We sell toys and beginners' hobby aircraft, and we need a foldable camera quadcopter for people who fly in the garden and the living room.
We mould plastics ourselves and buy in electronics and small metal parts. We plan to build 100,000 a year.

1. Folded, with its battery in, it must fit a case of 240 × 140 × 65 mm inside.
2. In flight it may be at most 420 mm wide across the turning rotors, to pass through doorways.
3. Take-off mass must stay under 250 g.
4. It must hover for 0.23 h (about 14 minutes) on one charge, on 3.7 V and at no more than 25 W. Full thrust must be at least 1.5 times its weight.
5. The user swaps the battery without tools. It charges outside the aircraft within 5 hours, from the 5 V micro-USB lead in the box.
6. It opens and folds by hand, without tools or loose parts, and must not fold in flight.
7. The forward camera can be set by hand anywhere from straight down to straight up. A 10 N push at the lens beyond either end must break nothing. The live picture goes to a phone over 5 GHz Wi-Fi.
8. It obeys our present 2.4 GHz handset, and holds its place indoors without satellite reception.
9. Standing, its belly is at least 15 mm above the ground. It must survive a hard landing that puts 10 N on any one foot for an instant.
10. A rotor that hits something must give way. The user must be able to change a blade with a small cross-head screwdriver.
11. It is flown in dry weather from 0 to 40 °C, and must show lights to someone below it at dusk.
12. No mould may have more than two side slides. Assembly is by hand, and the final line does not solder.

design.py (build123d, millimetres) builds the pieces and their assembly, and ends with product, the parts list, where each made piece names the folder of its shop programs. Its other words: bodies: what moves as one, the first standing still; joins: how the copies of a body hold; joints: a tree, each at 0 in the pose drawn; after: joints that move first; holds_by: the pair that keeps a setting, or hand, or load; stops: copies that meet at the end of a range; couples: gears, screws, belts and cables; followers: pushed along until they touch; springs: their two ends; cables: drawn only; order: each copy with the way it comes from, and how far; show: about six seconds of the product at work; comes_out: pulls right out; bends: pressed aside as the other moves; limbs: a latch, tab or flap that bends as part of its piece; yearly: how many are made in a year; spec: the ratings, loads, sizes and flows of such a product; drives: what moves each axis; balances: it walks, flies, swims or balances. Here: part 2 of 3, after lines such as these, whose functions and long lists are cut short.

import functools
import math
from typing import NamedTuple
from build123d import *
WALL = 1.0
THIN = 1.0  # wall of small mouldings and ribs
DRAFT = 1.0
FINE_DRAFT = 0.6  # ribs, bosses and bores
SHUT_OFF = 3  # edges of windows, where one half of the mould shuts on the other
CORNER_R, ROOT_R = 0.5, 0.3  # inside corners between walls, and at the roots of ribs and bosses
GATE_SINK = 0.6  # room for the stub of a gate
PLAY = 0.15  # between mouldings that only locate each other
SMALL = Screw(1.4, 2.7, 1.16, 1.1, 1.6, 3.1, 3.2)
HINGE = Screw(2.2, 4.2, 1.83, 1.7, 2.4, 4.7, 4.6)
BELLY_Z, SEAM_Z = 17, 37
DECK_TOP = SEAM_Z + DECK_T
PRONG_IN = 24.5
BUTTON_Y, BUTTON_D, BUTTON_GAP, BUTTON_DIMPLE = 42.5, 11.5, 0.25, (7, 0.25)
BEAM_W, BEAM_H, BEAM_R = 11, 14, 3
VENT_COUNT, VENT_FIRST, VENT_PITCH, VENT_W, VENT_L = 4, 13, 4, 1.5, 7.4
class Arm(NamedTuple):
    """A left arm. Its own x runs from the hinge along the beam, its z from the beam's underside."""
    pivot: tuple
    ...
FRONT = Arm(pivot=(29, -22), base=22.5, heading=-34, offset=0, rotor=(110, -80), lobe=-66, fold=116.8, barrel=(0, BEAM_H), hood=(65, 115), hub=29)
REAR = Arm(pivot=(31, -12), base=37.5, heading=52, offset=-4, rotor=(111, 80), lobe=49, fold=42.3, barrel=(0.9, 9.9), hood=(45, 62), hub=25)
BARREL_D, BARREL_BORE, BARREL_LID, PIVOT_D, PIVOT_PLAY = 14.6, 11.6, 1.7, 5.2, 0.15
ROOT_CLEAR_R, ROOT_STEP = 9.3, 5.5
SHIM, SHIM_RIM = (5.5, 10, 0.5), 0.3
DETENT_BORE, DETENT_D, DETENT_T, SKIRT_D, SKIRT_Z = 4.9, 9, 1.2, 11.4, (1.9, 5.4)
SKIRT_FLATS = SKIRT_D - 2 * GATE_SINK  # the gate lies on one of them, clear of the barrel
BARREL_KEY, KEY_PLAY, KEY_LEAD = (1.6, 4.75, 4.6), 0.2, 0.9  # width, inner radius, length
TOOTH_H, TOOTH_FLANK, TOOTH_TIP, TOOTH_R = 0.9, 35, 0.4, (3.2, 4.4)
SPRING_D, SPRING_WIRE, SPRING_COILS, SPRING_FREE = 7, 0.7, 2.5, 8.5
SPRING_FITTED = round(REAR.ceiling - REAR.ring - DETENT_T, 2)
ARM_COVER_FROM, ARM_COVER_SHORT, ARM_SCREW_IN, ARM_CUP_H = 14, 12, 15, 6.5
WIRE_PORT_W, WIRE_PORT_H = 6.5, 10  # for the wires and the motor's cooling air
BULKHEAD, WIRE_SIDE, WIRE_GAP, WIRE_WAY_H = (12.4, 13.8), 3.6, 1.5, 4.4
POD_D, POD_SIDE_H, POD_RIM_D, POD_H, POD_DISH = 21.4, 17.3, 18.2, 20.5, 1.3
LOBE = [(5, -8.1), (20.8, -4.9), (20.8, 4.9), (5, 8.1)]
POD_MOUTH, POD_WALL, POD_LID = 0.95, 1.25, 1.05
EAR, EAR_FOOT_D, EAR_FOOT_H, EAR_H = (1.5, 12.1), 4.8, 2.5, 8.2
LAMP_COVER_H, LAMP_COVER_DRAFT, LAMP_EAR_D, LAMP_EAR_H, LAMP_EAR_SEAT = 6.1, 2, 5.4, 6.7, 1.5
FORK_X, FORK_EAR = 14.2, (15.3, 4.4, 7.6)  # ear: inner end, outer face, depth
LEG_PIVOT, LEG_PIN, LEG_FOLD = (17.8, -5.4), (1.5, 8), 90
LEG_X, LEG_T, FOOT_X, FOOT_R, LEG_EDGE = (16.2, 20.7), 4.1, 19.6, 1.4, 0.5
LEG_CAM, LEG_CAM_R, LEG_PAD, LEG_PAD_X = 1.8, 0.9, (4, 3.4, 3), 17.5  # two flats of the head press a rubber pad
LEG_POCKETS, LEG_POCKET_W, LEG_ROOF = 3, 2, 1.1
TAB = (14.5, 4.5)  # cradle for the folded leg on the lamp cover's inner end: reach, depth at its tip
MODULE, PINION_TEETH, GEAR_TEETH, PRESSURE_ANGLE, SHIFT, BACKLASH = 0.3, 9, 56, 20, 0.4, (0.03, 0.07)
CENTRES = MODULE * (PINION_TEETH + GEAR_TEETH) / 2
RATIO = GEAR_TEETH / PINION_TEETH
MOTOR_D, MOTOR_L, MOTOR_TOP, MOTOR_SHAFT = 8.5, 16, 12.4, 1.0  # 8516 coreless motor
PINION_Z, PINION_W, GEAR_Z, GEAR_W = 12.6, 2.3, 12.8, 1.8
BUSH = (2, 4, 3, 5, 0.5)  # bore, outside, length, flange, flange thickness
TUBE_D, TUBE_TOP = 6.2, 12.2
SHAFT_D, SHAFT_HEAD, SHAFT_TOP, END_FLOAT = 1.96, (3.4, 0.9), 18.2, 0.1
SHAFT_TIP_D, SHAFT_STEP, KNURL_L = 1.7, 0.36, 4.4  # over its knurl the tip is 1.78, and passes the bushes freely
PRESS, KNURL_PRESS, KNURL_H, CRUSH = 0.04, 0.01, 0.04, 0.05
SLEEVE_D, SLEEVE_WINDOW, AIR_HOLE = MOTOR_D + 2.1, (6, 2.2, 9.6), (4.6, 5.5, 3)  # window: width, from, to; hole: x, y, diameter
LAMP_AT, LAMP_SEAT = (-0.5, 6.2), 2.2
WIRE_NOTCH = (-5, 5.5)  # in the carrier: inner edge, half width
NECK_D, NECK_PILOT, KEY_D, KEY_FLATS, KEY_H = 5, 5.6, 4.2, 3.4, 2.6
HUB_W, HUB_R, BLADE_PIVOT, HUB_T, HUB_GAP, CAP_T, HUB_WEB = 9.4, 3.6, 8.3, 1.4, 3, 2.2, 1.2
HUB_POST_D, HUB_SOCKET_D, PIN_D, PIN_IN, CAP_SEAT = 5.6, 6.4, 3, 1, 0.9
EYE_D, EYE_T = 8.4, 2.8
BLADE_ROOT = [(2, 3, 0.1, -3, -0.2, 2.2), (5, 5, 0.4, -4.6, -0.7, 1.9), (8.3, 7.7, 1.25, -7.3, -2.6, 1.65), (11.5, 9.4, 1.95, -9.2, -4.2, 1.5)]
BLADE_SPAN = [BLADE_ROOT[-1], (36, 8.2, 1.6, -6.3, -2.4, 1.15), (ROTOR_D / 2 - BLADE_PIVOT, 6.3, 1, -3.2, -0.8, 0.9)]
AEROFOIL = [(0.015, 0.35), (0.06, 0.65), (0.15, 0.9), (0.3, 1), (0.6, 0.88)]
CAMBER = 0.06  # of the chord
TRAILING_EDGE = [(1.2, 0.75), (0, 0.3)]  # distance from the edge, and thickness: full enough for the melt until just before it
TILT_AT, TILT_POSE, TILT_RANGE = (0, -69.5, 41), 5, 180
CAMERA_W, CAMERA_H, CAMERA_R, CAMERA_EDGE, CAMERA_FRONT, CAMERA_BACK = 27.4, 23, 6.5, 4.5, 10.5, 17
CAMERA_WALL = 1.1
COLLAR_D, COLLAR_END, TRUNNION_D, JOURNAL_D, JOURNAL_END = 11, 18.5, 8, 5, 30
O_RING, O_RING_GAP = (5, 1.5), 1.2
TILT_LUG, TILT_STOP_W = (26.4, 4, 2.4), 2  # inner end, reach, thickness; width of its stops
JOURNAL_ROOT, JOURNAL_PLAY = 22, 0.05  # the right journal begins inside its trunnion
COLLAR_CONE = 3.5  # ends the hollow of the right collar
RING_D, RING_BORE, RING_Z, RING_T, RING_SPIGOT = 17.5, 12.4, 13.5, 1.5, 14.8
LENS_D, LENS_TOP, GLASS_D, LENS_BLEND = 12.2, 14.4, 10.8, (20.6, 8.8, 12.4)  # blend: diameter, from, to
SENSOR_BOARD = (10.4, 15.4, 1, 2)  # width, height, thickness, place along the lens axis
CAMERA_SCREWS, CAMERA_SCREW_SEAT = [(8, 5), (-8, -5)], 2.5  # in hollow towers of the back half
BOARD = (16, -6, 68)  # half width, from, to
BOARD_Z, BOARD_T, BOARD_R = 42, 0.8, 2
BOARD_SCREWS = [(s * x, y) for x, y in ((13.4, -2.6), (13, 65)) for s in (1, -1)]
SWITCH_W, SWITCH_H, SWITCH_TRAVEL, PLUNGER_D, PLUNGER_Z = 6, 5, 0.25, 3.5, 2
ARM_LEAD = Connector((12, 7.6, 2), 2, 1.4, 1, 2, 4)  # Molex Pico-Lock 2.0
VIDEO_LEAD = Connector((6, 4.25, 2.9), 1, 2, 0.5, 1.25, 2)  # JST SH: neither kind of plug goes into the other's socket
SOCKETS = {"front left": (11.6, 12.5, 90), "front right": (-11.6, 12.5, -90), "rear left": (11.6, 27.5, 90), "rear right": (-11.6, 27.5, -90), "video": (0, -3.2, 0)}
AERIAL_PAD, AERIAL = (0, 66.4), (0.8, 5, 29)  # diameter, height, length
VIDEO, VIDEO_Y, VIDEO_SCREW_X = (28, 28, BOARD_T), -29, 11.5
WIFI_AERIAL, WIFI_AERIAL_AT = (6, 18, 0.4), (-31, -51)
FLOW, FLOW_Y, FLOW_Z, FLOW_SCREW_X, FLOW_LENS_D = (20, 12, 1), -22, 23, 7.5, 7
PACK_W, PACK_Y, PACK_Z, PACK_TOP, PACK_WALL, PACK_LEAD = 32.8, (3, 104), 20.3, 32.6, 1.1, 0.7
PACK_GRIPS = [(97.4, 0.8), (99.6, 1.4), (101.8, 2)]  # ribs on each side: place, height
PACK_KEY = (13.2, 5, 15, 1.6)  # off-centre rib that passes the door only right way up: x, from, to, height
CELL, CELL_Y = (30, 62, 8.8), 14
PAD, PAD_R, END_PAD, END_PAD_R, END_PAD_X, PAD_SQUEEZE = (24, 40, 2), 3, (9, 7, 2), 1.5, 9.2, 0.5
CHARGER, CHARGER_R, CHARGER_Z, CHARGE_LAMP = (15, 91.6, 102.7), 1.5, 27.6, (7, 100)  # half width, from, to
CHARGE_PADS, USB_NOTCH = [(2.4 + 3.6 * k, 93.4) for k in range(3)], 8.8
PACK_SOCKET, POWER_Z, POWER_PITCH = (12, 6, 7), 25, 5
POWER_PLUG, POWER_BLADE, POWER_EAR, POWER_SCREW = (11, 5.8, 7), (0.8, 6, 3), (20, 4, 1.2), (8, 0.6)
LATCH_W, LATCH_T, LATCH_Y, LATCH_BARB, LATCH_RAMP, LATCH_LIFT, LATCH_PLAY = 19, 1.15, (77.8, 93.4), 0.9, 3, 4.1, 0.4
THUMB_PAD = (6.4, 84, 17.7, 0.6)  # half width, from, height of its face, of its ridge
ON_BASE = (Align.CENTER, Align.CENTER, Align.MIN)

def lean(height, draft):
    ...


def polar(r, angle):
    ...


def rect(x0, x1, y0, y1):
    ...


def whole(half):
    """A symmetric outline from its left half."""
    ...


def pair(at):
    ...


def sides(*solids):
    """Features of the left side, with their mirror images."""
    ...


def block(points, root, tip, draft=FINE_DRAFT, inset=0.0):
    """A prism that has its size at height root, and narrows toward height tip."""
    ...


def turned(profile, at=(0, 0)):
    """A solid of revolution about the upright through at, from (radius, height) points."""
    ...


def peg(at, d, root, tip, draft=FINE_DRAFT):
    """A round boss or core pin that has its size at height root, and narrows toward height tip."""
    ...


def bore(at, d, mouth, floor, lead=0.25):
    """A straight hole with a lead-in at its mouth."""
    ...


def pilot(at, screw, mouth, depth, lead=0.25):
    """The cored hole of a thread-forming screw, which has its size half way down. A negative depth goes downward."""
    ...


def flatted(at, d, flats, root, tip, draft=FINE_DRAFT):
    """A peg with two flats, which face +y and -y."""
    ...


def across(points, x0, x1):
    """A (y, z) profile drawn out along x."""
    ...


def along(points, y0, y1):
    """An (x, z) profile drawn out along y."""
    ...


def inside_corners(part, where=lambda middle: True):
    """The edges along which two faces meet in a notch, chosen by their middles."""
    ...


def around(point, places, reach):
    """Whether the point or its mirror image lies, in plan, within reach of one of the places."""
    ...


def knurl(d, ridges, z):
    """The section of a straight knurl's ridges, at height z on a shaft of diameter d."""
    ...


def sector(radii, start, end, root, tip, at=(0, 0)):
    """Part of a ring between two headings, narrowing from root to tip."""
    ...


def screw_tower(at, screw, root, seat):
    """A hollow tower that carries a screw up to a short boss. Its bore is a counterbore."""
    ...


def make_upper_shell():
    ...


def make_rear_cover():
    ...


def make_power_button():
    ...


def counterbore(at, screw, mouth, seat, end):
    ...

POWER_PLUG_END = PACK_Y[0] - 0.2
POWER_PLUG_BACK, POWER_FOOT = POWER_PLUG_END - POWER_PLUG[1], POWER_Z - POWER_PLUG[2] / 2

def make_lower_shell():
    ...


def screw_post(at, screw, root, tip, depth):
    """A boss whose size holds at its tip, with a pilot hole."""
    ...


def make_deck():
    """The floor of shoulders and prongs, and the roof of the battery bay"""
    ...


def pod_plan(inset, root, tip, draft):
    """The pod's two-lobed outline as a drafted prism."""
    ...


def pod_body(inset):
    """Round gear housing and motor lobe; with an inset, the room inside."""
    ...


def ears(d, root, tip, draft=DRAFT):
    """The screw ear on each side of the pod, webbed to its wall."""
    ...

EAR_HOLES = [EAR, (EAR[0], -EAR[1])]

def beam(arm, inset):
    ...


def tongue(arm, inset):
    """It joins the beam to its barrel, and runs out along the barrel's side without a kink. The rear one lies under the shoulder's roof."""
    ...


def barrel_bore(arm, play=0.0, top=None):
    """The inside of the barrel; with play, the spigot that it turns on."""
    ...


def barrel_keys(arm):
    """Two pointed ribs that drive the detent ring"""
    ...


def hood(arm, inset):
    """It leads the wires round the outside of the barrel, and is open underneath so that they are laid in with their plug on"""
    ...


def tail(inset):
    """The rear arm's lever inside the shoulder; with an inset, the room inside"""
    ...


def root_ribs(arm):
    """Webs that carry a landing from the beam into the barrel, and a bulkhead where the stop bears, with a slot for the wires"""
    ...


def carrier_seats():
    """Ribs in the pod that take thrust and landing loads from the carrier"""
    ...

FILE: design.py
@functools.cache
def arm_room(arm, inset):
    """Channel, root and pod, as they open to the underside."""
    channel = beam(arm, inset) - arm.pod * peg((0, 0), POD_D + 0.2, 0, BEAM_H, -FINE_DRAFT)
    if arm.offset:
        channel = channel - peg((0, 0), 2 * (ROOT_CLEAR_R + inset), 0, BEAM_H, -DRAFT) + (tongue(arm, inset) & block(rect(0, BULKHEAD[1], -BEAM_W, BEAM_W), 0, BEAM_H, 0))
    x = arm.pod.position.X
    port = block(rect(x - 15, x - 4, arm.offset - WIRE_PORT_W / 2, arm.offset + WIRE_PORT_W / 2), 0, WIRE_PORT_H)
    return channel.fuse(port, hood(arm, inset), arm.pod * pod_body(inset * POD_WALL / WALL))


def tooth(tip_z):
    """The ridge of the detent along x, pointing down."""
    half, high = TOOTH_TIP / 2, TOOTH_H + 0.1
    foot = half + high / math.tan(math.radians(TOOTH_FLANK))
    return across([(-half, tip_z), (half, tip_z), (foot, tip_z + high), (-foot, tip_z + high)], -DETENT_D, DETENT_D)


def arm_screws(arm):
    return [(ARM_COVER_FROM + ARM_SCREW_IN, arm.offset), (arm.pod.position.X - ARM_COVER_SHORT - ARM_SCREW_IN - 6, arm.offset)]


def arm_openings(arm):
    """Open to the top: vents, the neck's hole and the pivot hole."""
    x = arm.pod.position.X
    vents = [block(rect(at - VENT_W, at, arm.offset - VENT_L / 2, arm.offset + VENT_L / 2), BEAM_H + 1, BEAM_H - 2)
             for at in (x - VENT_FIRST - k * VENT_PITCH for k in range(VENT_COUNT))]
    return [*vents, bore((0, 0), PIVOT_D + PIVOT_PLAY, arm.barrel[1], arm.ceiling), arm.pod * peg((0, 0), NECK_D + 0.8, POD_H, POD_H - POD_DISH - POD_LID, 0)]


def under_barrel(arm):
    """Clears the deck, and runs out gently into the beam's underside."""
    return turned([(0, -1), (BULKHEAD[0], -1), (BULKHEAD[0], 0), (ROOT_CLEAR_R - 1, arm.barrel[0]), (0, arm.barrel[0])])


@functools.cache
def make_arm(arm):
    (low, top), room, on_pod = arm.barrel, arm_room(arm, WALL), Plane(arm.pod).to_local_coords
    inside = lambda p: room.is_inside(p, 0.01) and p.Z > WIRE_WAY_H + 0.1
    lane = lambda p: p.X < BULKHEAD[1] - 0.5 and p.Y > arm.offset + WIRE_SIDE - WIRE_GAP / 2 - 0.1  # the wires need all of it
    with BuildPart() as part:
        add(beam(arm, 0))
        if arm.offset:  # the rear beam ends in a step round the shoulder's corner
            add(peg((0, 0), 2 * ROOT_CLEAR_R, top, BEAM_H + 1, -DRAFT), mode=Mode.SUBTRACT)
            add(tail(0))
            add(tail(WALL), mode=Mode.SUBTRACT)
        add([peg((0, 0), BARREL_D, 0, top), tongue(arm, 0), hood(arm, 0)])
        add([arm.pod * s for s in (pod_body(0), *ears(EAR_FOOT_D, 0, EAR_FOOT_H), *ears(SMALL.boss + 0.3, 0, EAR_H))])
        add(room.cut(peg((0, 0), BARREL_D + 0.1, 0, BEAM_H, -FINE_DRAFT), *root_ribs(arm)), mode=Mode.SUBTRACT)
        add([screw_post(at, SMALL, BEAM_H - WALL / 2, ARM_CUP_H, BEAM_H - WALL / 2 - ARM_CUP_H) for at in arm_screws(arm)])
        fillet(inside_corners(part.part, lambda p: inside(p) and not lane(p) and not around(p, arm_screws(arm), SMALL.pilot) and on_pod(p).X < 0 and not around(on_pod(p), [(0, 0)], POD_D / 2)), ROOT_R)
        add(arm.pod * pod_plan(POD_MOUTH, 0, THIN, DRAFT), mode=Mode.SUBTRACT)  # seat of the motor carrier
        if low:
            add(under_barrel(arm), mode=Mode.SUBTRACT)
        add([barrel_bore(arm), bore((0, 0), BARREL_BORE + 0.1, low, low + 1, 0.35)], mode=Mode.SUBTRACT)
        fillet(inside_corners(part.part, lambda p: around(p, [(0, 0)], BARREL_BORE / 2 + 0.05) and p.Z > arm.ceiling - 0.1), CORNER_R)
        add([*barrel_keys(arm), *(arm.pod * rib for rib in carrier_seats())])
        fillet(inside_corners(part.part, lambda p: inside(p) and FORK_X < on_pod(p).X < LEG_X[0] - 0.5), ROOT_R)
        add(turned([(SHIM[1] / 2 + 0.1, top), (SHIM[1] / 2 + 0.2, top + SHIM_RIM), (SHIM[1] / 2 + 1.2, top + SHIM_RIM), (SHIM[1] / 2 + 1.3, top)]))  # centres the shim
        add([arm.pod * pilot(at, SMALL, 0, EAR_H - 1.4) for at in EAR_HOLES], mode=Mode.SUBTRACT)
        add(arm_openings(arm), mode=Mode.SUBTRACT)
    return part.part


def make_front_left_arm():
    return make_arm(FRONT)


def make_rear_left_arm():
    return make_arm(REAR)


def mirrored(shape):
    with BuildPart() as part:
        add(shape.mirror(Plane.XZ))
    return part.part


def make_front_right_arm():
    return mirrored(make_arm(FRONT))


def make_rear_right_arm():
    return mirrored(make_arm(REAR))


def arm_cover_recesses(arm):
    return [counterbore((x, 0), SMALL, 0, ARM_CUP_H - THIN, ARM_CUP_H) for x, _ in arm_screws(arm)]


def make_arm_cover(arm):
    """The strip that closes the beam's channel"""
    half = BEAM_W / 2 - WALL - 0.1
    with BuildPart() as cover:
        add(block(rect(ARM_COVER_FROM, arm.pod.position.X - ARM_COVER_SHORT, -half, half), 0, THIN, DRAFT))
        add([peg((x, 0), SMALL.recess + 2 * THIN, 0, ARM_CUP_H) for x, _ in arm_screws(arm)])
        add(arm_cover_recesses(arm), mode=Mode.SUBTRACT)
    return cover.part


def make_front_arm_cover():
    return make_arm_cover(FRONT)


def make_rear_arm_cover():
    return make_arm_cover(REAR)


def detent_well():
    """The inside of the cup, which holds the spring."""
    well, skirt, (step, top) = SPRING_D / 2 + 0.15, SKIRT_D / 2 - THIN - 0.05, SKIRT_Z
    cup = turned([(0, 0), (DETENT_BORE / 2 + 0.25, 0), (DETENT_BORE / 2, 0.25), (DETENT_BORE / 2, DETENT_T), (well, DETENT_T), (well, step + 0.6), (well + 0.4, step + THIN),
                  (skirt, step + THIN), (skirt + 0.05, top), (0, top)])
    flat = SKIRT_FLATS / 2 - THIN
    return cup & block(rect(-SKIRT_D, SKIRT_D, -flat, flat), top, 0)


def make_detent_ring():
    """A cup on the hinge post. Either of the two ways that its slots take the barrel's keys puts its two teeth right"""
    (step, top), half = SKIRT_Z, (BARREL_KEY[0] + KEY_PLAY) / 2
    slot = [(-half, step), (half, step), (half, top - KEY_LEAD), (half + KEY_LEAD, top), (-half - KEY_LEAD, top), (-half, top - KEY_LEAD)]
    with BuildPart() as ring:
        add([peg((0, 0), DETENT_D, 0, step, 0), flatted((0, 0), SKIRT_D, SKIRT_FLATS, step, top)])
        add(tooth(-TOOTH_H) & turned(rect(*TOOTH_R, -TOOTH_H, 1)))
        add([detent_well(), across(slot, -SKIRT_D, SKIRT_D) - peg((0, 0), DETENT_D, 0, step + THIN, 0)], mode=Mode.SUBTRACT)
    return ring.part


def tube(inside, outside, length):
    with BuildPart() as part:
        with BuildSketch():
            Circle(outside / 2)
            Circle(inside / 2, mode=Mode.SUBTRACT)
        extrude(amount=length)
    return part.part


def make_detent_spring():
    return tube(SPRING_D - 2 * SPRING_WIRE, SPRING_D, SPRING_FITTED)


def make_hinge_shim():
    return tube(*SHIM)


# ================================================================ motor pod
def carrier_bores():
    """Open to the underside: motor bore, and the lower bush's seat with the way for the shaft."""
    r, grip, seat = MOTOR_D / 2, SLEEVE_WINDOW[2] + 0.3, (BUSH[1] - PRESS) / 2
    motor = turned([(0, 0), (r + 0.4, 0), (r + 0.14, 0.4), (r + 0.04, grip - 0.3), (r - PRESS / 2, grip), (r - PRESS / 2, MOTOR_TOP), (0, MOTOR_TOP)])
    crush = across([(r + 0.3, 0.2), (r - CRUSH, 1), (r - CRUSH, MOTOR_TOP), (r + 0.3, MOTOR_TOP)], -0.3, 0.3)  # ribs that grip the can all along the sleeve
    motor = motor.cut(*(crush.rotate(Axis.Z, a) for a in (60, 120, 240, 300))).translate((CENTRES, 0, 0))
    depth = BUSH[2] - BUSH[4] + 0.2
    shaft = turned([(0, 0), (seat + 0.25, 0), (seat, 0.3), (seat, depth), (seat - 0.25, depth), (seat - 0.35, TUBE_TOP - depth), (0, TUBE_TOP - depth)])
    return [motor, shaft]


def sleeve_window(reach=SLEEVE_D):
    """It bares the motor's side to the air that the rotor drives in through the arm's vents."""
    wide, low, high = SLEEVE_WINDOW
    return Plane.XZ * block(rect(CENTRES - wide / 2, CENTRES + wide / 2, low, high), 0, reach, -DRAFT, 0.1)


def make_motor_carrier():
    """Holds motor, bushes and lamp, and so sets the gears' centre distance. Glass-filled nylon keeps its grip on the hot can"""
    (notch, half), (x, y, d) = WIRE_NOTCH, AIR_HOLE
    with BuildPart() as carrier:
        add(pod_plan(POD_MOUTH + 0.1, 0, THIN, DRAFT))
        add(block(rect(-POD_D, LOBE[1][0] - POD_MOUTH - 0.1 - GATE_SINK, -POD_D, POD_D), 0, THIN, DRAFT), mode=Mode.INTERSECT)  # its gate stays clear of the pod
        add([block(rect(-POD_D, notch, -half, half), 0, THIN, 0), *(peg((x, s * y), d, THIN, 0) for s in (1, -1))], mode=Mode.SUBTRACT)
        add([peg((0, 0), TUBE_D, 0, TUBE_TOP), peg((CENTRES, 0), SLEEVE_D, 0, MOTOR_TOP), peg(LAMP_AT, 4.9, 0, LAMP_SEAT)])
        add(block(rect(0, CENTRES, -0.6, 0.6), 0, TUBE_TOP - 1))
        add([*carrier_bores(), sleeve_window(), sleeve_window().mirror(Plane.XZ)], mode=Mode.SUBTRACT)
        add(sector((3, SLEEVE_D / 2 - 0.2), -65, 65, MOTOR_TOP, MOTOR_TOP + THIN, (CENTRES, 0)))  # the motor's stop
        add(bore((0, 0), BUSH[1] - PRESS, TUBE_TOP, TUBE_TOP - BUSH[2] + BUSH[4] - 0.2), mode=Mode.SUBTRACT)
        add(bore(LAMP_AT, 3.1, LAMP_SEAT, 0), mode=Mode.SUBTRACT)
    return carrier.part


def lamp_cover_body(inset):
    return pod_plan(inset, 0, inset - LAMP_COVER_H, LAMP_COVER_DRAFT)


LEG_WAY = LEG_T / 2 + 0.15  # half width
LEG_HEEL, LEG_BED = LEG_PIVOT[1] + LEG_CAM, LEG_PIVOT[1] + LEG_PIVOT[0] - LEG_X[0]  # what stops the standing and the folded leg


def leg_way():
    """Open to the underside: the channel for the folded leg, which is also the motor's vent, the fork, and the pocket for the pad."""
    low, (start, outer, _), lip = -LAMP_COVER_H - 3, FORK_EAR, LEG_PAD_X + LEG_PAD[0] / 2 + PLAY
    spans = [(-TAB[0] - 1, -POD_D / 2, -LEG_ROOF), (-POD_D / 2, start, LEG_BED), (start, lip, -LEG_ROOF), (lip, LEG_X[1] + 2, LEG_HEEL)]
    roof = along([(spans[0][0], low), *(p for x0, x1, z in spans for p in ((x0, z), (x1, z))), (spans[-1][1], low)], -POD_D, POD_D)
    return [roof & block(rect(-POD_D, 2 * POD_D, -LEG_WAY, LEG_WAY), 0, low, -FINE_DRAFT),
            *(block(rect(start, LEG_X[1] + 2, s * outer, s * POD_D / 2), LEG_HEEL, low, -FINE_DRAFT) for s in (1, -1))]


def lamp_cover_recesses():
    return [counterbore(at, SMALL, -LAMP_EAR_H, -LAMP_EAR_SEAT, 0) for at in EAR_HOLES]


def leg_pin_hole(d, start=-POD_D, end=POD_D):
    return Plane.XZ * peg(LEG_PIVOT, d, start, end, 0)


def make_lamp_cover():
    (reach, depth), (start, outer, drop), cheek = TAB, FORK_EAR, LEG_WAY + 1.2
    with BuildPart() as cover:
        with BuildSketch(Plane.XZ) as ear:
            Polygon(*rect(start - 0.4, LEG_X[1] - 0.2, -drop, LEG_HEEL), align=None)
            fillet(ear.vertices().group_by(Axis.Y)[0], 2.2)
        extrude(amount=outer + 0.1, both=True)
        add(lamp_cover_body(0))
        add(ears(LAMP_EAR_D, 0, -LAMP_EAR_H, FINE_DRAFT))
        cradle = along([(-reach, 0), (-reach, -depth), (1 - POD_D / 2, -LAMP_COVER_H), (1 - POD_D / 2, 0)], -POD_D, POD_D)
        add(cradle & block(rect(-reach, 0, -cheek, cheek), 0, -LAMP_COVER_H))
        # inside, the channel's roof and two ribs under the motor stay
        hump = block(rect(-POD_D, CENTRES - MOTOR_D / 2 - 0.6, -cheek, cheek), -LAMP_COVER_H, LEG_BED + POD_LID + 0.1)
        ribs = block(rect(CENTRES - 2, CENTRES + 2, -cheek, cheek), -LAMP_COVER_H, LEG_BED)
        add((lamp_cover_body(POD_LID) & block(rect(-15, FORK_X, -15, 15), 0, -9)).cut(hump, ribs), mode=Mode.SUBTRACT)
        add([block(rect(-3.9, -2.7, s * 7.6, s * 9.5), POD_LID / 2 - LAMP_COVER_H, 0) for s in (1, -1)])  # they hold the carrier up
        add([*leg_way(), *lamp_cover_recesses(), leg_pin_hole(LEG_PIN[0] - KNURL_PRESS)], mode=Mode.SUBTRACT)
    return cover.part


def leg_pockets(arm):
    """Cored from the leg's inner face."""
    first = LEG_CAM + 1 - LEG_PIVOT[1]
    pitch = (arm.base - first - 0.6) / LEG_POCKETS
    spans = [(first + k * pitch, first + (k + 1) * pitch - WALL) for k in range(LEG_POCKETS)]
    return [Plane.YZ * block(rect(-LEG_POCKET_W / 2, LEG_POCKET_W / 2, -end, -start), LEG_X[0], FOOT_X - THIN) for start, end in spans]


def make_leg(arm):
    """Its heel stands against the fork's lip. The pad presses on the flat top of its head or, folded, on the flat beside it."""
    (x, z), (inner, outer) = LEG_PIVOT, LEG_X
    with BuildPart() as leg:
        with BuildSketch(Plane.XZ) as side:
            Polygon((x - LEG_CAM, LEG_HEEL), (x - LEG_CAM, z - LEG_CAM + 0.6), (inner, z - LEG_CAM - 0.6), (inner, -arm.base), (FOOT_X, -arm.base), (outer, z - LEG_CAM), (outer, LEG_HEEL), align=None)
            fillet(side.vertices().group_by(Axis.Y)[0], FOOT_R)
            fillet(side.vertices().group_by(Axis.Y)[-1].sort_by(Axis.X)[0], LEG_CAM_R)
            fillet(side.vertices().group_by(Axis.Y)[-1].sort_by(Axis.X)[-1], LEG_EDGE + 0.1)
        extrude(amount=LEG_T / 2, both=True)
        fillet([edge for face in leg.faces().filter_by(Axis.Y) for edge in face.edges()], LEG_EDGE)
        add([*leg_pockets(arm), leg_pin_hole(LEG_PIN[0] + 0.15)], mode=Mode.SUBTRACT)
    return leg.part


def make_front_leg():
    return make_leg(FRONT)


def make_rear_leg():
    return make_leg(REAR)


def make_leg_pin():
    """Its knurled end goes in last and grips one ear; the leg turns on the smooth part."""
    with BuildPart() as pin:
        Cylinder(LEG_PIN[0] / 2, LEG_PIN[1], align=ON_BASE)
        chamfer(pin.edges().filter_by(GeomType.CIRCLE), 0.15)
        extrude(knurl(LEG_PIN[0], 10, 0.2), amount=1.5)
    return pin.part


def make_leg_pad():
    base, tip, high = LEG_PAD
    with BuildPart() as pad:
        Cone(tip / 2, base / 2, high, align=(Align.CENTER, Align.CENTER, Align.MAX))
    return pad.part


# ================================================================ rotor drive
def gear_outline(teeth, shift, thinned):
    """Involute spur teeth, the first on +x."""
    pitch, angle = MODULE * teeth / 2, math.radians(PRESSURE_ANGLE)
    base, root, tip = pitch * math.cos(angle), pitch - MODULE * (1.25 - shift), pitch + MODULE * (min(1 + shift, 1.3))
    involute = lambda a: math.tan(a) - a
    thickness = MODULE * (math.pi / 2 + 2 * shift * math.tan(angle)) - thinned
    half = lambda r: math.degrees(thickness / (2 * pitch) + involute(angle) - involute(math.acos(min(base / r, 1))))
    start, step, edges = max(base, root), 360 / teeth, []
    radii = (start, (start + tip) / 2, tip)
    for k in range(teeth):
        up, down = ([polar(r, k * step + way * half(r)) for r in radii] for way in (-1, 1))
        gap = [down[0], *([polar(root, k * step + half(root)), polar(root, (k + 1) * step - half(root))] if root < base else []), polar(start, (k + 1) * step - half(start))]
        edges += [Edge.make_three_point_arc(*up), Edge.make_line(up[2], down[2]), Edge.make_three_point_arc(*down[::-1]), *(Edge.make_line(a, b) for a, b in zip(gap, gap[1:]))]
    return Face(Wire(edges))


def make_pinion():
    with BuildPart() as pinion:
        extrude(gear_outline(PINION_TEETH, SHIFT, BACKLASH[0]), amount=PINION_W, dir=(0, 0, 1))
        add(bore((0, 0), MOTOR_SHAFT - KNURL_PRESS, 0, PINION_W, 0.1), mode=Mode.SUBTRACT)
    return pinion.part


def gear_bore(arm):
    """The shaft's seat, deep enough for the end float to be set with a feeler. The long neck of a front gear is cored above it."""
    seat, end = SHAFT_TOP - GEAR_Z + 0.3, arm.hub - GEAR_Z - NECK_PILOT - WALL
    return [bore((0, 0), SHAFT_TIP_D - KNURL_PRESS, 0, seat), *([peg((0, 0), SHAFT_TIP_D - 0.2, seat, end)] if end > seat + 1 else [])]


def make_main_gear(arm):
    """Its white neck stands out of the pod, and drives the hub by two flats."""
    top = arm.hub - GEAR_Z
    with BuildPart() as gear:
        extrude(gear_outline(GEAR_TEETH, -SHIFT, BACKLASH[1]), amount=GEAR_W, dir=(0, 0, 1))
        add(turned([(NECK_D / 2, GEAR_W), (6.7, GEAR_W), (6.4, WALL), (NECK_D / 2, WALL)]), mode=Mode.SUBTRACT)
        add(peg((0, 0), NECK_D + 0.1, 0, top - KEY_H - 0.1))
        add(flatted((0, 0), KEY_D, KEY_FLATS, top - KEY_H - 0.1, top))
        add([*gear_bore(arm), pilot((0, 0), SMALL, top, -NECK_PILOT)], mode=Mode.SUBTRACT)
    return gear.part


def make_front_gear():
    return make_main_gear(FRONT)


def make_rear_gear():
    return make_main_gear(REAR)


SHAFT_Z = -BUSH[4] - END_FLOAT
SHAFT_L, JOURNAL_L = SHAFT_TOP - SHAFT_Z, TUBE_TOP + BUSH[4] - SHAFT_Z
KNURL_FROM = SHAFT_L - 0.5 - KNURL_L


def shaft_profile(journal):
    """Head, journal, the step down and the tip, as (radius, height) points."""
    head, high, tip = SHAFT_HEAD[0] / 2, SHAFT_HEAD[1], SHAFT_TIP_D / 2
    return [(0, -high), (head - 0.25, -high), (head, 0.25 - high), (head, 0), (journal / 2, 0), (journal / 2, JOURNAL_L), (tip, JOURNAL_L + SHAFT_STEP),
            (tip, SHAFT_L - 0.3), (tip - 0.2, SHAFT_L), (0, SHAFT_L)]


def make_rotor_shaft():
    """Its head takes the rotor's thrust against the lower bush, and its knurled tip drives the gear."""
    with BuildPart() as shaft:
        with BuildSketch(Plane.XZ):
            Polygon(*shaft_profile(SHAFT_D), align=None)
        revolve(axis=Axis.Z)
        extrude(knurl(SHAFT_TIP_D, 12, KNURL_FROM), amount=KNURL_L)
    return shaft.part


def make_bush():
    inside, outside, length, flange, thick = BUSH
    with BuildPart() as bush:
        add(turned([(inside / 2, thick), (flange / 2, thick), (flange / 2, 0), (outside / 2, 0), (outside / 2, thick - length), (inside / 2, thick - length)]))
    return bush.part


def make_motor():
    with BuildPart() as can:
        Cylinder(MOTOR_D / 2, MOTOR_L, align=(Align.CENTER, Align.CENTER, Align.MAX))
        chamfer(can.edges().filter_by(GeomType.CIRCLE), 0.3)
        Hole(MOTOR_SHAFT / 2 + 0.02, MOTOR_L - 2)
    return can.part


def make_armature():
    with BuildPart() as shaft:
        add(peg((0, 0), MOTOR_SHAFT, 2.1 - MOTOR_L, PINION_Z + PINION_W - MOTOR_TOP, 0))
        extrude(knurl(MOTOR_SHAFT, 8, PINION_Z - MOTOR_TOP + 0.2), amount=PINION_W - 0.5)
    return shaft.part


def make_lamp():
    with BuildPart() as lamp:
        Cylinder(1.5, 5.16, align=(Align.CENTER, Align.CENTER, Align.MIN))
        fillet(lamp.edges().sort_by(Axis.Z)[-1], 1.35)
        Cylinder(1.9, 1, align=(Align.CENTER, Align.CENTER, Align.MIN))
        with Locations((1.25, 0), (-1.25, 0)):
            Box(0.5, 0.5, 4, align=(Align.CENTER, Align.CENTER, Align.MAX))
    return lamp.part


# ================================================================ rotor
PINS = [(BLADE_PIVOT, 0), (-BLADE_PIVOT, 0)]


def hub_socket():
    return flatted((0, 0), KEY_D + 0.1, KEY_FLATS + 0.1, -KEY_H, 0)


def make_hub():
    post = HUB_T + HUB_GAP
    with BuildPart() as hub:
        with BuildSketch():
            RectangleRounded(2 * BLADE_PIVOT + HUB_W, HUB_W, HUB_R)
        extrude(amount=HUB_T)
        add([peg((0, 0), HUB_POST_D, 0, post), block(rect(-HUB_WEB / 2, HUB_WEB / 2, -HUB_W / 2, HUB_W / 2), HUB_T, post), peg((0, 0), HUB_SOCKET_D, 0, -KEY_H)])
        add([turned([(0, 0), (PIN_D / 2, 0), (PIN_D / 2 - 0.04, post + PIN_IN - 0.3), (PIN_D / 2 - 0.3, post + PIN_IN), (0, post + PIN_IN)], at) for at in PINS])
        add([hub_socket(), bore((0, 0), SMALL.clear, post, 0)], mode=Mode.SUBTRACT)
    return hub.part


def cap_pin_holes():
    return [bore(at, PIN_D + 0.15, 0, PIN_IN + 0.2) for at in PINS]


def make_hub_cap():
    with BuildPart() as cap:
        with BuildSketch():
            RectangleRounded(2 * BLADE_PIVOT + HUB_W, HUB_W, HUB_R)
        extrude(amount=CAP_T)
        fillet(cap.edges().group_by(Axis.Z)[-1], 0.6)
        add([*cap_pin_holes(), counterbore((0, 0), SMALL, CAP_T, CAP_SEAT, 0)], mode=Mode.SUBTRACT)
    return cap.part

def camber_point(row, place):
    """A point of one section's mean line, from 0 at the leading edge to 1 at the trailing edge. The camber fades out toward the eye."""
    x, lead_y, lead_z, trail_y, trail_z, _ = row
    rise = CAMBER * (lead_y - trail_y) * min(x / BLADE_SPAN[0][0], 1) ** 2
    return Vector(x, lead_y + (trail_y - lead_y) * place, lead_z + (trail_z - lead_z) * place + 4 * rise * place * (1 - place))


def blade_section(row):
    """A round nose, and a back and a face that run out to the thin trailing edge."""
    chord, thickness = row[1] - row[3], row[5]
    halves = [(place, share * thickness / 2) for place, share in AEROFOIL] + [(1 - ahead / chord, thick / 2) for ahead, thick in TRAILING_EDGE]
    back, face = ([camber_point(row, place) + Vector(0, 0, way * half) for place, half in halves] for way in (1, -1))
    steps = [math.sqrt(place) for place, _ in halves]
    skin = Edge.make_spline([*back[::-1], camber_point(row, 0), *face], parameters=[*(-s for s in steps[::-1]), 0, *steps])
    return Wire([skin, Edge.make_line(face[-1], back[-1])])


@functools.cache
def make_anticlockwise_blade():
    with BuildPart() as blade:
        Cylinder(EYE_D / 2, EYE_T)
        add([Solid.make_loft([blade_section(row) for row in rows]) for rows in (BLADE_ROOT, BLADE_SPAN)])
        Hole(PIN_D / 2 + 0.1)
    return blade.part


def make_clockwise_blade():
    return mirrored(make_anticlockwise_blade())


# ================================================================ camera
def trunnion(side, inset):
    """Collar and trunnion. The left one ends in a journal, is bored for the cable, and leaves room for the O-ring; the right one is solid."""
    shoulder = PRONG_IN - (O_RING_GAP - 0.07) * (side > 0)
    collar, neck, journal = (d / 2 - inset for d in (COLLAR_D, TRUNNION_D, JOURNAL_D))
    end = JOURNAL_END + 0.5 * bool(inset)
    profile = [(0, 11), (collar, 11), (collar, COLLAR_END - inset - 0.4), (collar - 0.4, COLLAR_END - inset - 0.05), (neck, COLLAR_END - inset)]
    if side > 0 or not inset:
        profile += [(neck, shoulder - inset - 0.05), (journal, shoulder - inset)]
    else:
        profile[2:] = [(collar, COLLAR_END - inset - COLLAR_CONE), (collar - COLLAR_CONE, COLLAR_END - inset)]
    profile += [(journal, end - 0.05), (0, end)] if side > 0 else [(0, profile[-1][1] + 0.03 * bool(inset))]
    return turned(profile).rotate(Axis.Y, 90 * side)


def stop_journal():
    """The right journal with its stop lug, whole on the back half"""
    inner, reach, thick = TILT_LUG
    rod = lambda d, start: peg((0, 0), d, start, JOURNAL_END, 0).rotate(Axis.Y, -90)
    lug = rod(2 * reach, inner) & block(rect(-JOURNAL_END, -inner, 0, reach), -thick / 2, thick / 2, 0)
    return rod(JOURNAL_D, JOURNAL_ROOT) + lug


def journal_seat():
    """The right journal's root lies in it, in the front half"""
    r, start, end = JOURNAL_D / 2 + JOURNAL_PLAY, JOURNAL_ROOT - PLAY, PRONG_IN + PLAY
    return turned([(0, start - lean(r, DRAFT)), (r, start), (r, end), (0, end + lean(r, SHUT_OFF))]).rotate(Axis.Y, 90).mirror(Plane.YZ)


@functools.cache
def camera_body(way, inset):
    """The pod's front (way 1) or back (way -1), with its half of the trunnions."""
    depth = (CAMERA_FRONT if way > 0 else CAMERA_BACK) - inset
    with BuildPart() as body:
        with BuildSketch():
            RectangleRounded(CAMERA_W - 2 * inset, CAMERA_H - 2 * inset, CAMERA_R - inset)
        extrude(amount=way * depth, taper=DRAFT)
        fillet(body.edges().group_by(Axis.Z)[-1 if way > 0 else 0], CAMERA_EDGE - inset)
        add([trunnion(side, inset) for side in (1, -1)])
        split(bisect_by=Plane.XY, keep=Keep.TOP if way > 0 else Keep.BOTTOM)
    return body.part


def lens_bores():
    seat, inside = RING_SPIGOT / 2 + 0.03, CAMERA_FRONT - CAMERA_WALL
    return turned([(0, RING_Z), (seat + lean(RING_Z - CAMERA_FRONT, FINE_DRAFT), RING_Z), (seat, CAMERA_FRONT), (LENS_D / 2 + 0.12, CAMERA_FRONT), (LENS_D / 2 + 0.1, inside), (0, inside)])


def make_camera_front():
    (_, high, thick, at), (blend, low, neck) = SENSOR_BOARD, LENS_BLEND
    with BuildPart() as half:
        add(camera_body(1, 0))
        add(turned([(0, low), (blend / 2, low), (RING_D / 2 + 0.05, neck), (RING_D / 2, RING_Z), (0, RING_Z)]))
        add(camera_body(1, CAMERA_WALL), mode=Mode.SUBTRACT)
        # screw bosses, cored to the wall, and ribs for the sensor board
        root = CAMERA_FRONT - WALL / 2
        tip = CAMERA_SCREW_SEAT + THIN
        add([screw_post(place, SMALL, root, tip, root - tip) & camera_body(1, WALL / 2) for place in CAMERA_SCREWS])
        add([block(rect(-3, 3, s * (high / 2 - 1.2), s * high / 2), root, at + thick) for s in (1, -1)])
        add([lens_bores(), journal_seat()], mode=Mode.SUBTRACT)
    return half.part


def camera_recesses():
    return [counterbore(at, SMALL, -CAMERA_BACK - 1, CAMERA_SCREW_SEAT, CAMERA_SCREW_SEAT + THIN) for at in CAMERA_SCREWS]


def make_camera_back():
    root = WALL / 2 - CAMERA_BACK
    with BuildPart() as half:
        add(camera_body(-1, 0))
        add(stop_journal())
        add(camera_body(-1, CAMERA_WALL).cut(*(screw_tower(at, SMALL, root, CAMERA_SCREW_SEAT) for at in CAMERA_SCREWS)), mode=Mode.SUBTRACT)
        # the screws' towers, and posts behind the sensor board
        add([screw_tower(at, SMALL, 0, CAMERA_SCREW_SEAT) for at in CAMERA_SCREWS])
        add([peg((0, s * 5.5), 2.4, root, SENSOR_BOARD[3]) for s in (1, -1)])
        add(camera_recesses(), mode=Mode.SUBTRACT)
    return half.part


def make_lens_ring():
    top = RING_Z + RING_T
    with BuildPart() as ring:
        with BuildSketch(Plane.XZ):
            Polygon((RING_BORE / 2, CAMERA_FRONT + 0.6), (RING_SPIGOT / 2 - 0.2, CAMERA_FRONT + 0.6), (RING_SPIGOT / 2, CAMERA_FRONT + 0.9), (RING_SPIGOT / 2, RING_Z), (RING_D / 2, RING_Z),
                    (RING_D / 2, top - 0.6), (RING_D / 2 - 0.6, top), (RING_BORE / 2 + 0.3, top), (RING_BORE / 2, top - 0.4), align=None)
        revolve(axis=Axis.Z)
    return ring.part


def make_lens_glass():
    seat = LENS_TOP - 1.4
    with BuildPart() as glass:
        with BuildSketch(Plane.XZ):
            with BuildLine():
                Polyline((0, LENS_TOP + 0.2), (0, seat), (GLASS_D / 2, seat), (GLASS_D / 2, seat + 0.6))
                TangentArc((0, LENS_TOP + 0.2), (GLASS_D / 2, seat + 0.6), tangent=(1, 0))
            make_face()
        revolve(axis=Axis.Z)
    return glass.part


def make_front_camera():
    wide, high, thick, at = SENSOR_BOARD
    with BuildPart() as module:
        add([block(rect(-wide / 2, wide / 2, -high / 2, high / 2), at, at + thick, 0), block(rect(-4.5, 4.5, -4.5, 4.5), at, at + 5, 0)])
        add(turned([(0, at), (4, at), (4, LENS_TOP - 5.6), (LENS_D / 2, LENS_TOP - 5.6), (LENS_D / 2, LENS_TOP), (GLASS_D / 2 + 0.4, LENS_TOP), (GLASS_D / 2, LENS_TOP - 0.5),
                    (GLASS_D / 2, LENS_TOP - 1.4), (0, LENS_TOP - 1.4)]))  # M8 lens
    return module.part


def make_o_ring():
    with BuildPart() as ring:
        Torus(sum(O_RING) / 2, O_RING[1] / 2)
    return ring.part


# ================================================================ electrics and battery
def make_flight_board():
    half, start, end = BOARD
    with BuildPart() as board:
        with BuildSketch():
            with Locations((0, (start + end) / 2)):
                RectangleRounded(2 * half, end - start, BOARD_R)
            with Locations(*BOARD_SCREWS):
                Circle(SMALL.clear / 2, mode=Mode.SUBTRACT)
        extrude(amount=BOARD_T)
    return board.part


def make_power_switch():
    with BuildPart() as switch:
        Box(SWITCH_W, SWITCH_W, 3.5, align=ON_BASE)
        add(peg((0, 0), PLUNGER_D + 0.1, 3.5, PLUNGER_Z - SWITCH_TRAVEL, 0), mode=Mode.SUBTRACT)
    return switch.part


def make_switch_plunger():
    with BuildPart() as plunger:
        Cylinder(PLUNGER_D / 2, SWITCH_H - PLUNGER_Z, align=ON_BASE)
    return plunger.part


def plug_shape(kind, clear):
    """The plug's body with its key, from the mouth to the floor of the socket."""
    wide, long, high = kind.size
    half, key = wide / 2 - kind.side + clear, kind.key / 2 + clear
    return block(rect(-half, half, -long / 2, long / 2 - kind.back), 0.3, high - 0.3 + clear, 0) + block(rect(-key, key, -long / 2, 0), 0.3, high, 0)


def make_socket(kind):
    with BuildPart() as socket:
        Box(*kind.size, align=ON_BASE)
        add(plug_shape(kind, 0), mode=Mode.SUBTRACT)
    return socket.part


def make_plug(kind):
    wide, long, high = kind.size
    with BuildPart() as plug:
        add([plug_shape(kind, 0.02), block(rect(-wide / 2, wide / 2, -long / 2 - kind.out, -long / 2), 0.3, high, 0)])
    return plug.part


def make_aerial():
    """A quarter wave of stiff wire, which stands on its pad."""
    d, high, long = AERIAL
    with BuildPart() as wire:
        with BuildLine(Plane.YZ):
            FilletPolyline((0, 0), (0, high), (long - high, high), radius=3 * d)
        with BuildSketch():
            Circle(d / 2)
        sweep()
    return wire.part


def make_wifi_aerial():
    with BuildPart() as foil:
        Box(*WIFI_AERIAL, align=ON_BASE)
    return foil.part


def make_video_module():
    with BuildPart() as module:
        Box(*VIDEO, align=ON_BASE)
        Box(16, 20, VIDEO[2] + 2.2, align=ON_BASE)  # shield can
        with Locations((10.5, -9), (-10.5, 9)):
            Box(4, 7, VIDEO[2] + 3, align=ON_BASE)  # sockets for the front camera and the supply
        with Locations((0, 12.2)):
            Box(8, 3, VIDEO[2] + 1.4, align=ON_BASE)  # socket for the flow camera's ribbon
        with Locations((-10.5, -9)):
            Cylinder(1, VIDEO[2] + 2, align=ON_BASE)  # socket for the aerial
        with Locations(*pair((VIDEO_SCREW_X, 0))):
            Hole(SMALL.clear / 2)
    return module.part


def make_flow_camera():
    with BuildPart() as module:
        Box(*FLOW, align=ON_BASE)
        add([block(rect(-4, 4, -4, 4), 0, -3, 0), peg((0, 0), FLOW_LENS_D, 0, BELLY_Z + 0.4 - FLOW_Z, 0)])
        with Locations(*pair((FLOW_SCREW_X, 0))):
            Hole(SMALL.clear / 2)
    return module.part


def make_power_plug():
    wide, _, high = POWER_PLUG
    (thick, reach, tall), (span, broad, ear) = POWER_BLADE, POWER_EAR
    x, tip = POWER_PITCH / 2, POWER_PLUG_END + reach
    blade = [(x - thick / 2, POWER_PLUG_END), (x + thick / 2, POWER_PLUG_END), (x + thick / 2, tip - 1), (x + 0.1, tip), (x - 0.1, tip), (x - thick / 2, tip - 1)]
    with BuildPart() as plug:
        add([block(rect(-wide / 2, wide / 2, POWER_PLUG_BACK, POWER_PLUG_END), -high / 2, high / 2, 0), *sides(block(blade, -tall / 2, tall / 2, 0))])
        with BuildSketch(Plane.XY.offset(-high / 2)):  # mounting ears
            with Locations((0, POWER_SCREW[1])):
                SlotOverall(span, broad)
            with Locations(*pair(POWER_SCREW)):
                Circle(SMALL.clear / 2, mode=Mode.SUBTRACT)
        extrude(amount=ear)
    return plug.part


PACK_FLOOR, PACK_RIM = PACK_Z + THIN, PACK_TOP - PACK_WALL
PACK_SOCKET_Y, CELL_WALL = PACK_Y[0] + PACK_WALL + 0.15, CELL_Y - END_PAD[2] + PAD_SQUEEZE


def make_pack_socket():
    wide, long, high = PACK_SOCKET
    thick, _, tall = POWER_BLADE
    x, half, mouth = POWER_PITCH / 2, thick / 2 + 0.04, PACK_SOCKET_Y
    slot = [(x + u, mouth + v) for u, v in whole([(half + 0.5, 0), (half, 0.8), (half, long - 0.8)])]
    with BuildPart() as socket:
        add(block(rect(-wide / 2, wide / 2, mouth, mouth + long), PACK_FLOOR, PACK_FLOOR + high, 0))
        fillet(socket.edges(), CORNER_R)
        add(sides(block(slot, POWER_Z - tall / 2 - 0.4, POWER_Z + tall / 2 + 0.4, 0)), mode=Mode.SUBTRACT)
    return socket.part


def pack_plan(inset, root, tip):
    half, (start, end) = PACK_W / 2, PACK_Y
    return block(whole([(half - 1.2, start), (half, start + 2), (half, end - 1.5), (half - 1.5, end)]), root, tip, inset=inset)


def nose_chamfer(z, way):
    """The lead-in on the pack's nose, along the edge at height z."""
    y, size = PACK_Y[0], PACK_LEAD
    return across([(y - 1, z - way), (y + size + 1, z - way), (y - 1, z + way * (size + 1))], -PACK_W, PACK_W)


def pack_notches():
    """For the plug's blades in the nose, and for the charging socket in the tail."""
    return [block(rect(-4.5, 4.5, PACK_Y[0] - 1, PACK_Y[0] + 2), PACK_TOP, POWER_Z - 2.2, SHUT_OFF),
            block(rect(-USB_NOTCH / 2, USB_NOTCH / 2, PACK_Y[1] - 3, PACK_Y[1] + 1), CHARGER_Z + BOARD_T - 0.5, PACK_TOP, -SHUT_OFF)]


def latch_slot():
    half, (root, tip) = LATCH_W / 2, LATCH_Y
    return block(whole([(half, tip), (half, root), (half + 1.1, root), (half + 1.1, tip + 1.1)])[::-1], PACK_FLOOR, PACK_Z - 2, 0)


def thumb_pad(inset):
    """It stands in the belly's notch, nearly flush; with an inset, its hollow."""
    half, start, face, _ = THUMB_PAD
    return block(rect(-half, half, start, LATCH_Y[1]), PACK_Z + LATCH_T * bool(inset), face + inset, 5, inset)


def make_battery_tray():
    half, tip, side = PACK_SOCKET[0] / 2, LATCH_Y[1], PACK_W / 2 - PACK_WALL / 2
    behind, root, (pad, _, face, ridge) = PACK_SOCKET_Y + PACK_SOCKET[1] + 0.05, PACK_Z + THIN / 2, THUMB_PAD
    with BuildPart() as tray:
        add(pack_plan(0, PACK_RIM, PACK_Z) - nose_chamfer(PACK_Z, 1))
        add(pack_plan(PACK_WALL, PACK_RIM, PACK_FLOOR), mode=Mode.SUBTRACT)
        fillet(inside_corners(tray.part), CORNER_R)
        # ribs round the socket, a wall for the end pads that takes the cell's weight in a crash, and a wall behind the cell
        cradle = [(half + 0.05, PACK_Y[0] + 0.6), (half + 1.35, PACK_Y[0] + 0.6), (half + 1.35, CELL_WALL - 1.3), (side, CELL_WALL - 1.3), (side, CELL_WALL), (half - 1.5, CELL_WALL),
                  (half - 1.5, behind), (half + 0.05, behind)]
        add(sides(block(cradle, root, PACK_FLOOR + END_PAD[1] + 1)))
        add(block(rect(-side, side, CELL_Y + CELL[1] + 0.1, LATCH_Y[0] - 0.4), root, PACK_FLOOR + END_PAD[1]))
        # ribs under the charge board, with shoulders that take the charging plug's push
        add(sides(block(rect(11.7, 13, CHARGER[1] - 2, PACK_Y[1] - PACK_WALL / 2), root, CHARGER_Z), block(rect(11.7, 13, CHARGER[1] - 2, CHARGER[1] - 0.05), root, CHARGER_Z + 1.5)))
        fillet(inside_corners(tray.part, lambda p: p.Z < CHARGER_Z - 0.1), ROOT_R)
        add(sides(*(block(rect(side, PACK_W / 2 + high, y - 0.6, y + 0.6), PACK_RIM, PACK_Z) for y, high in PACK_GRIPS)))
        add([*pack_notches(), latch_slot()], mode=Mode.SUBTRACT)
        # the latch: a barb on each side of the thumb pad, whose ridge lets the thumb push the pack out
        barb = [(tip - LATCH_RAMP, PACK_Z), (tip - 0.6, PACK_Z - LATCH_BARB), (tip, PACK_Z - LATCH_BARB), (tip, PACK_Z)]
        add([across(barb, -LATCH_W / 2, LATCH_W / 2), thumb_pad(0), across([(tip - 2.2, face), (tip - 1.4, face - ridge), (tip - 0.6, face - ridge), (tip - 0.4, face)], 0.5 - pad, pad - 0.5)])
        add(block(rect(-LATCH_W / 2, LATCH_W / 2, LATCH_Y[0] - 0.5, tip), PACK_FLOOR, PACK_Z + LATCH_T, 0))
        add(thumb_pad(THIN), mode=Mode.SUBTRACT)
        fillet(inside_corners(tray.part, lambda p: abs(p.X) < pad - 0.9 and THUMB_PAD[1] + 0.5 < p.Y < tip - 0.9 and face + 0.5 < p.Z), CORNER_R)
    return tray.part


def make_battery_lid():
    x, start, end, high = PACK_KEY
    with BuildPart() as lid:
        add(pack_plan(PACK_WALL + 0.1, PACK_RIM, PACK_RIM - 1.2))  # locating lip
        add([pack_plan(2 * PACK_WALL + 0.1, PACK_RIM - 1.2, PACK_RIM), pack_notches()[1]], mode=Mode.SUBTRACT)
        add(pack_plan(0, PACK_RIM, PACK_TOP) - nose_chamfer(PACK_TOP, -1))
        add(block(rect(x - 0.6, x + 0.6, start, end), PACK_TOP, PACK_TOP + high))
        add(block(rect(-4, 4, PACK_SOCKET_Y + 3, PACK_SOCKET_Y + 4.2), PACK_RIM, PACK_FLOOR + PACK_SOCKET[2]))  # holds the socket down
        add(sides(peg((LATCH_W / 2 - 1.4, LATCH_Y[1] - 3.4), 1.8, PACK_RIM, PACK_Z + LATCH_T + LATCH_BARB + 0.2)))  # keep the latch from being overbent
        add(sides(peg((CHARGER[0] - 1.8, sum(CHARGER[1:]) / 2), 1.6, PACK_RIM, CHARGER_Z + BOARD_T)))  # hold the charge board down
        add(peg(CHARGE_LAMP, 1.6, PACK_TOP, PACK_RIM), mode=Mode.SUBTRACT)
    return lid.part


def make_charge_board():
    half, start, end = CHARGER
    with BuildPart() as board:
        with BuildSketch():
            with Locations((0, (start + end) / 2)):
                RectangleRounded(2 * half, end - start, CHARGER_R)
        extrude(amount=BOARD_T)
    return board.part


def make_cell():
    with BuildPart() as cell:
        Box(*CELL, align=(Align.CENTER, Align.MIN, Align.MIN))
        fillet(cell.edges().filter_by(Axis.Y), 1.5)
        fillet([edge for face in cell.faces().filter_by(Axis.Y) for edge in face.edges()], CORNER_R)
    return cell.part


def foam_pad(size, r):
    with BuildPart() as pad:
        with BuildSketch():
            RectangleRounded(*size[:2], r)
        extrude(amount=size[2])
    return pad.part


def make_cell_pad():
    return foam_pad(PAD, PAD_R)


def make_end_pad():
    return foam_pad(END_PAD, END_PAD_R)


@functools.cache
def make_screw(screw, length):
    r, head = screw.d / 2, screw.head / 2
    with BuildPart() as part:
        add(turned([(0, -length), (0.2 * r, -length), (r, 0.8 * screw.d - length), (r, 0), (head, 0), (head, 0.58 * screw.head_h), (0.7 * head, screw.head_h), (0, screw.head_h)]))
        with Locations((0, 0, screw.head_h)):  # cross recess
            for turn in 0, 90:
                Box(0.55 * screw.head, 0.13 * screw.head, screw.head_h, rotation=(0, 0, turn), mode=Mode.SUBTRACT)
    return part.part


# ================================================================ places
class Corner(NamedTuple):
    """One of the four arms as it stands on the aircraft."""
    name: str
    arm: Arm
    side: int  # 1 left, -1 right
    spin: int  # 1 anticlockwise from above
    pose: float  # heading of the hub

    def heading(self, angle):
        return angle if self.side > 0 else 180 - angle

    def at(self, point, z, angle=0.0):
        return Location((self.side * point[0], point[1], z), angle)

    @property
    def root(self):
        return self.at(self.arm.pivot, self.arm.base, self.heading(self.arm.heading))

    @property
    def pod(self):
        return self.at(self.arm.rotor, self.arm.base, self.heading(self.arm.lobe))

    def rotor(self, z):
        return self.at(self.arm.rotor, self.arm.base + z, self.pose)

    def hinge(self, z):
        return self.root * Pos(0, 0, z)

    def blade(self, k):
        return self.rotor(self.arm.hub + HUB_T + HUB_GAP / 2) * Rot(0, 0, 180 * k) * Pos(BLADE_PIVOT, 0)

    @property
    def pinion(self):
        """Turned so that its teeth stand in the gear's gaps."""
        turn = 180 + 180 / PINION_TEETH - RATIO * (self.pose - self.heading(self.arm.lobe))
        return self.pod * Location((CENTRES, 0, PINION_Z), turn)


CORNERS = [Corner("front left", FRONT, 1, -1, 54), Corner("front right", FRONT, -1, 1, -38),
           Corner("rear left", REAR, 1, 1, -48), Corner("rear right", REAR, -1, -1, 55)]
FRONTS, REARS = CORNERS[:2], CORNERS[2:]
CAMERA = Location(TILT_AT, (90 + TILT_POSE, 0, 0))
UNDER = Rot(180, 0, 0)
BOARD_TOP = BOARD_Z + BOARD_T
SOCKET_PLACES = {name: Location((x, y, BOARD_TOP), turn) for name, (x, y, turn) in SOCKETS.items()}

if __name__ == "__main__":
    front_cover, rear_cover, carrier, lamp_cover = make_front_arm_cover(), make_rear_arm_cover(), make_motor_carrier(), make_lamp_cover()
    front_leg, rear_leg, detent, spring, shim = make_front_leg(), make_rear_leg(), make_detent_ring(), make_detent_spring(), make_hinge_shim()
    motor, armature, pinion, bush, lamp, shaft = make_motor(), make_armature(), make_pinion(), make_bush(), make_lamp(), make_rotor_shaft()
    front_gear, rear_gear, hub, cap = make_front_gear(), make_rear_gear(), make_hub(), make_hub_cap()
    blade_cw, blade_ccw, socket, plug = make_clockwise_blade(), make_anticlockwise_blade(), make_socket(ARM_LEAD), make_plug(ARM_LEAD)
    leg_pin, leg_pad, end_pad = make_leg_pin(), make_leg_pad(), make_end_pad()
    assembly = Compound(children=[
        Location() * make_upper_shell(),  # Upper shell-1
        Location() * make_rear_cover(),  # Rear cover-1
        Location() * make_lower_shell(),  # Lower shell-1
        Location() * make_deck(),  # Deck-1
        Location() * make_power_button(),  # Power button-1
        CORNERS[0].root * make_front_left_arm(),  # Front left arm-1
        CORNERS[1].root * make_front_right_arm(),  # Front right arm-1
        CORNERS[2].root * make_rear_left_arm(),  # Rear left arm-1
        CORNERS[3].root * make_rear_right_arm(),  # Rear right arm-1
        *[c.root * Pos(0, c.side * c.arm.offset) * front_cover for c in FRONTS],  # Front arm cover
        *[c.root * Pos(0, c.side * c.arm.offset) * rear_cover for c in REARS],  # Rear arm cover
        *[c.hinge(c.arm.barrel[1]) * shim for c in CORNERS],  # Hinge shim
        *[c.hinge(c.arm.ring) * detent for c in CORNERS],  # Detent ring
        *[c.hinge(c.arm.ring + DETENT_T) * spring for c in CORNERS],  # Detent spring
        *[c.pod * carrier for c in CORNERS],  # Motor carrier
        *[c.pod * lamp_cover for c in CORNERS],  # Lamp cover
        *[c.pod * front_leg for c in FRONTS],  # Front leg
        *[c.pod * rear_leg for c in REARS],  # Rear leg
        *[c.pod * Pos(LEG_PIVOT[0], LEG_PIN[1] / 2, LEG_PIVOT[1]) * Rot(90, 0, 0) * leg_pin for c in CORNERS],  # Leg pin
        *[c.pod * Pos(LEG_PAD_X, 0, -LEG_ROOF) * leg_pad for c in CORNERS],  # Leg pad
        *[c.pod * Pos(*LAMP_AT, LAMP_SEAT + 1) * UNDER * lamp for c in CORNERS],  # Lamp
        *[c.pod * Pos(CENTRES, 0, MOTOR_TOP) * motor for c in CORNERS],  # Motor
        *[c.pod * Pos(CENTRES, 0, MOTOR_TOP) * armature for c in CORNERS],  # Armature
        *[c.pinion * pinion for c in CORNERS],  # Pinion
        *[c.pod * end * bush for c in CORNERS for end in (UNDER, Pos(0, 0, TUBE_TOP))],  # Bush
        *[c.rotor(SHAFT_Z) * shaft for c in CORNERS],  # Rotor shaft
        *[c.rotor(GEAR_Z) * front_gear for c in FRONTS],  # Front gear
        *[c.rotor(GEAR_Z) * rear_gear for c in REARS],  # Rear gear
        *[c.rotor(c.arm.hub) * hub for c in CORNERS],  # Hub
        *[c.rotor(c.arm.hub + HUB_T + HUB_GAP) * cap for c in CORNERS],  # Hub cap
        *[c.blade(k) * blade_cw for c in CORNERS if c.spin < 0 for k in (0, 1)],  # Clockwise blade
        *[c.blade(k) * blade_ccw for c in CORNERS if c.spin > 0 for k in (0, 1)],  # Anticlockwise blade
        CAMERA * make_camera_front(),  # Camera front-1
        CAMERA * make_camera_back(),  # Camera back-1
        CAMERA * make_lens_ring(),  # Lens ring-1
        CAMERA * make_lens_glass(),  # Lens glass-1
        CAMERA * make_front_camera(),  # Front camera-1
        CAMERA * Pos(PRONG_IN + 0.07 - O_RING_GAP / 2, 0) * Rot(0, 90, 0) * make_o_ring(),  # Friction ring-1
        Pos(0, 0, BOARD_Z) * make_flight_board(),  # Flight board-1
        Pos(0, BUTTON_Y, BOARD_TOP) * make_power_switch(),  # Power switch-1
        Pos(0, BUTTON_Y, BOARD_TOP + PLUNGER_Z) * make_switch_plunger(),  # Switch plunger-1
        *[SOCKET_PLACES[c.name] * socket for c in CORNERS],  # Socket
        *[SOCKET_PLACES[c.name] * plug for c in CORNERS],  # Plug
        SOCKET_PLACES["video"] * make_socket(VIDEO_LEAD),  # Video socket-1
        SOCKET_PLACES["video"] * make_plug(VIDEO_LEAD),  # Video plug-1
        Pos(0, VIDEO_Y, BOARD_Z) * make_video_module(),  # Video module-1
        Pos(*AERIAL_PAD, BOARD_TOP) * make_aerial(),  # Aerial-1
        Pos(*WIFI_AERIAL_AT, DECK_TOP) * make_wifi_aerial(),  # Wi-Fi aerial-1
        Pos(0, FLOW_Y, FLOW_Z) * make_flow_camera(),  # Flow camera-1
        Pos(0, 0, POWER_Z) * make_power_plug(),  # Power plug-1
        Location() * make_battery_tray(),  # Battery tray-1
        Location() * make_battery_lid(),  # Battery lid-1
        Location() * make_pack_socket(),  # Pack socket-1
        Pos(0, CELL_Y, PACK_FLOOR) * make_cell(),  # Cell-1
        Pos(0, CELL_Y + CELL[1] / 2, PACK_FLOOR + CELL[2]) * make_cell_pad(),  # Cell pad-1
        *[Pos(x, CELL_Y, PACK_FLOOR + CELL[2] / 2) * Rot(90, 0, 0) * end_pad for x in (END_PAD_X, -END_PAD_X)],  # End pad
        Pos(0, 0, CHARGER_Z) * make_charge_board(),  # Charge board-1
        *[c.at(FRONT.pivot, DECK_TOP) * make_screw(HINGE, 8) for c in FRONTS],  # Hinge screw
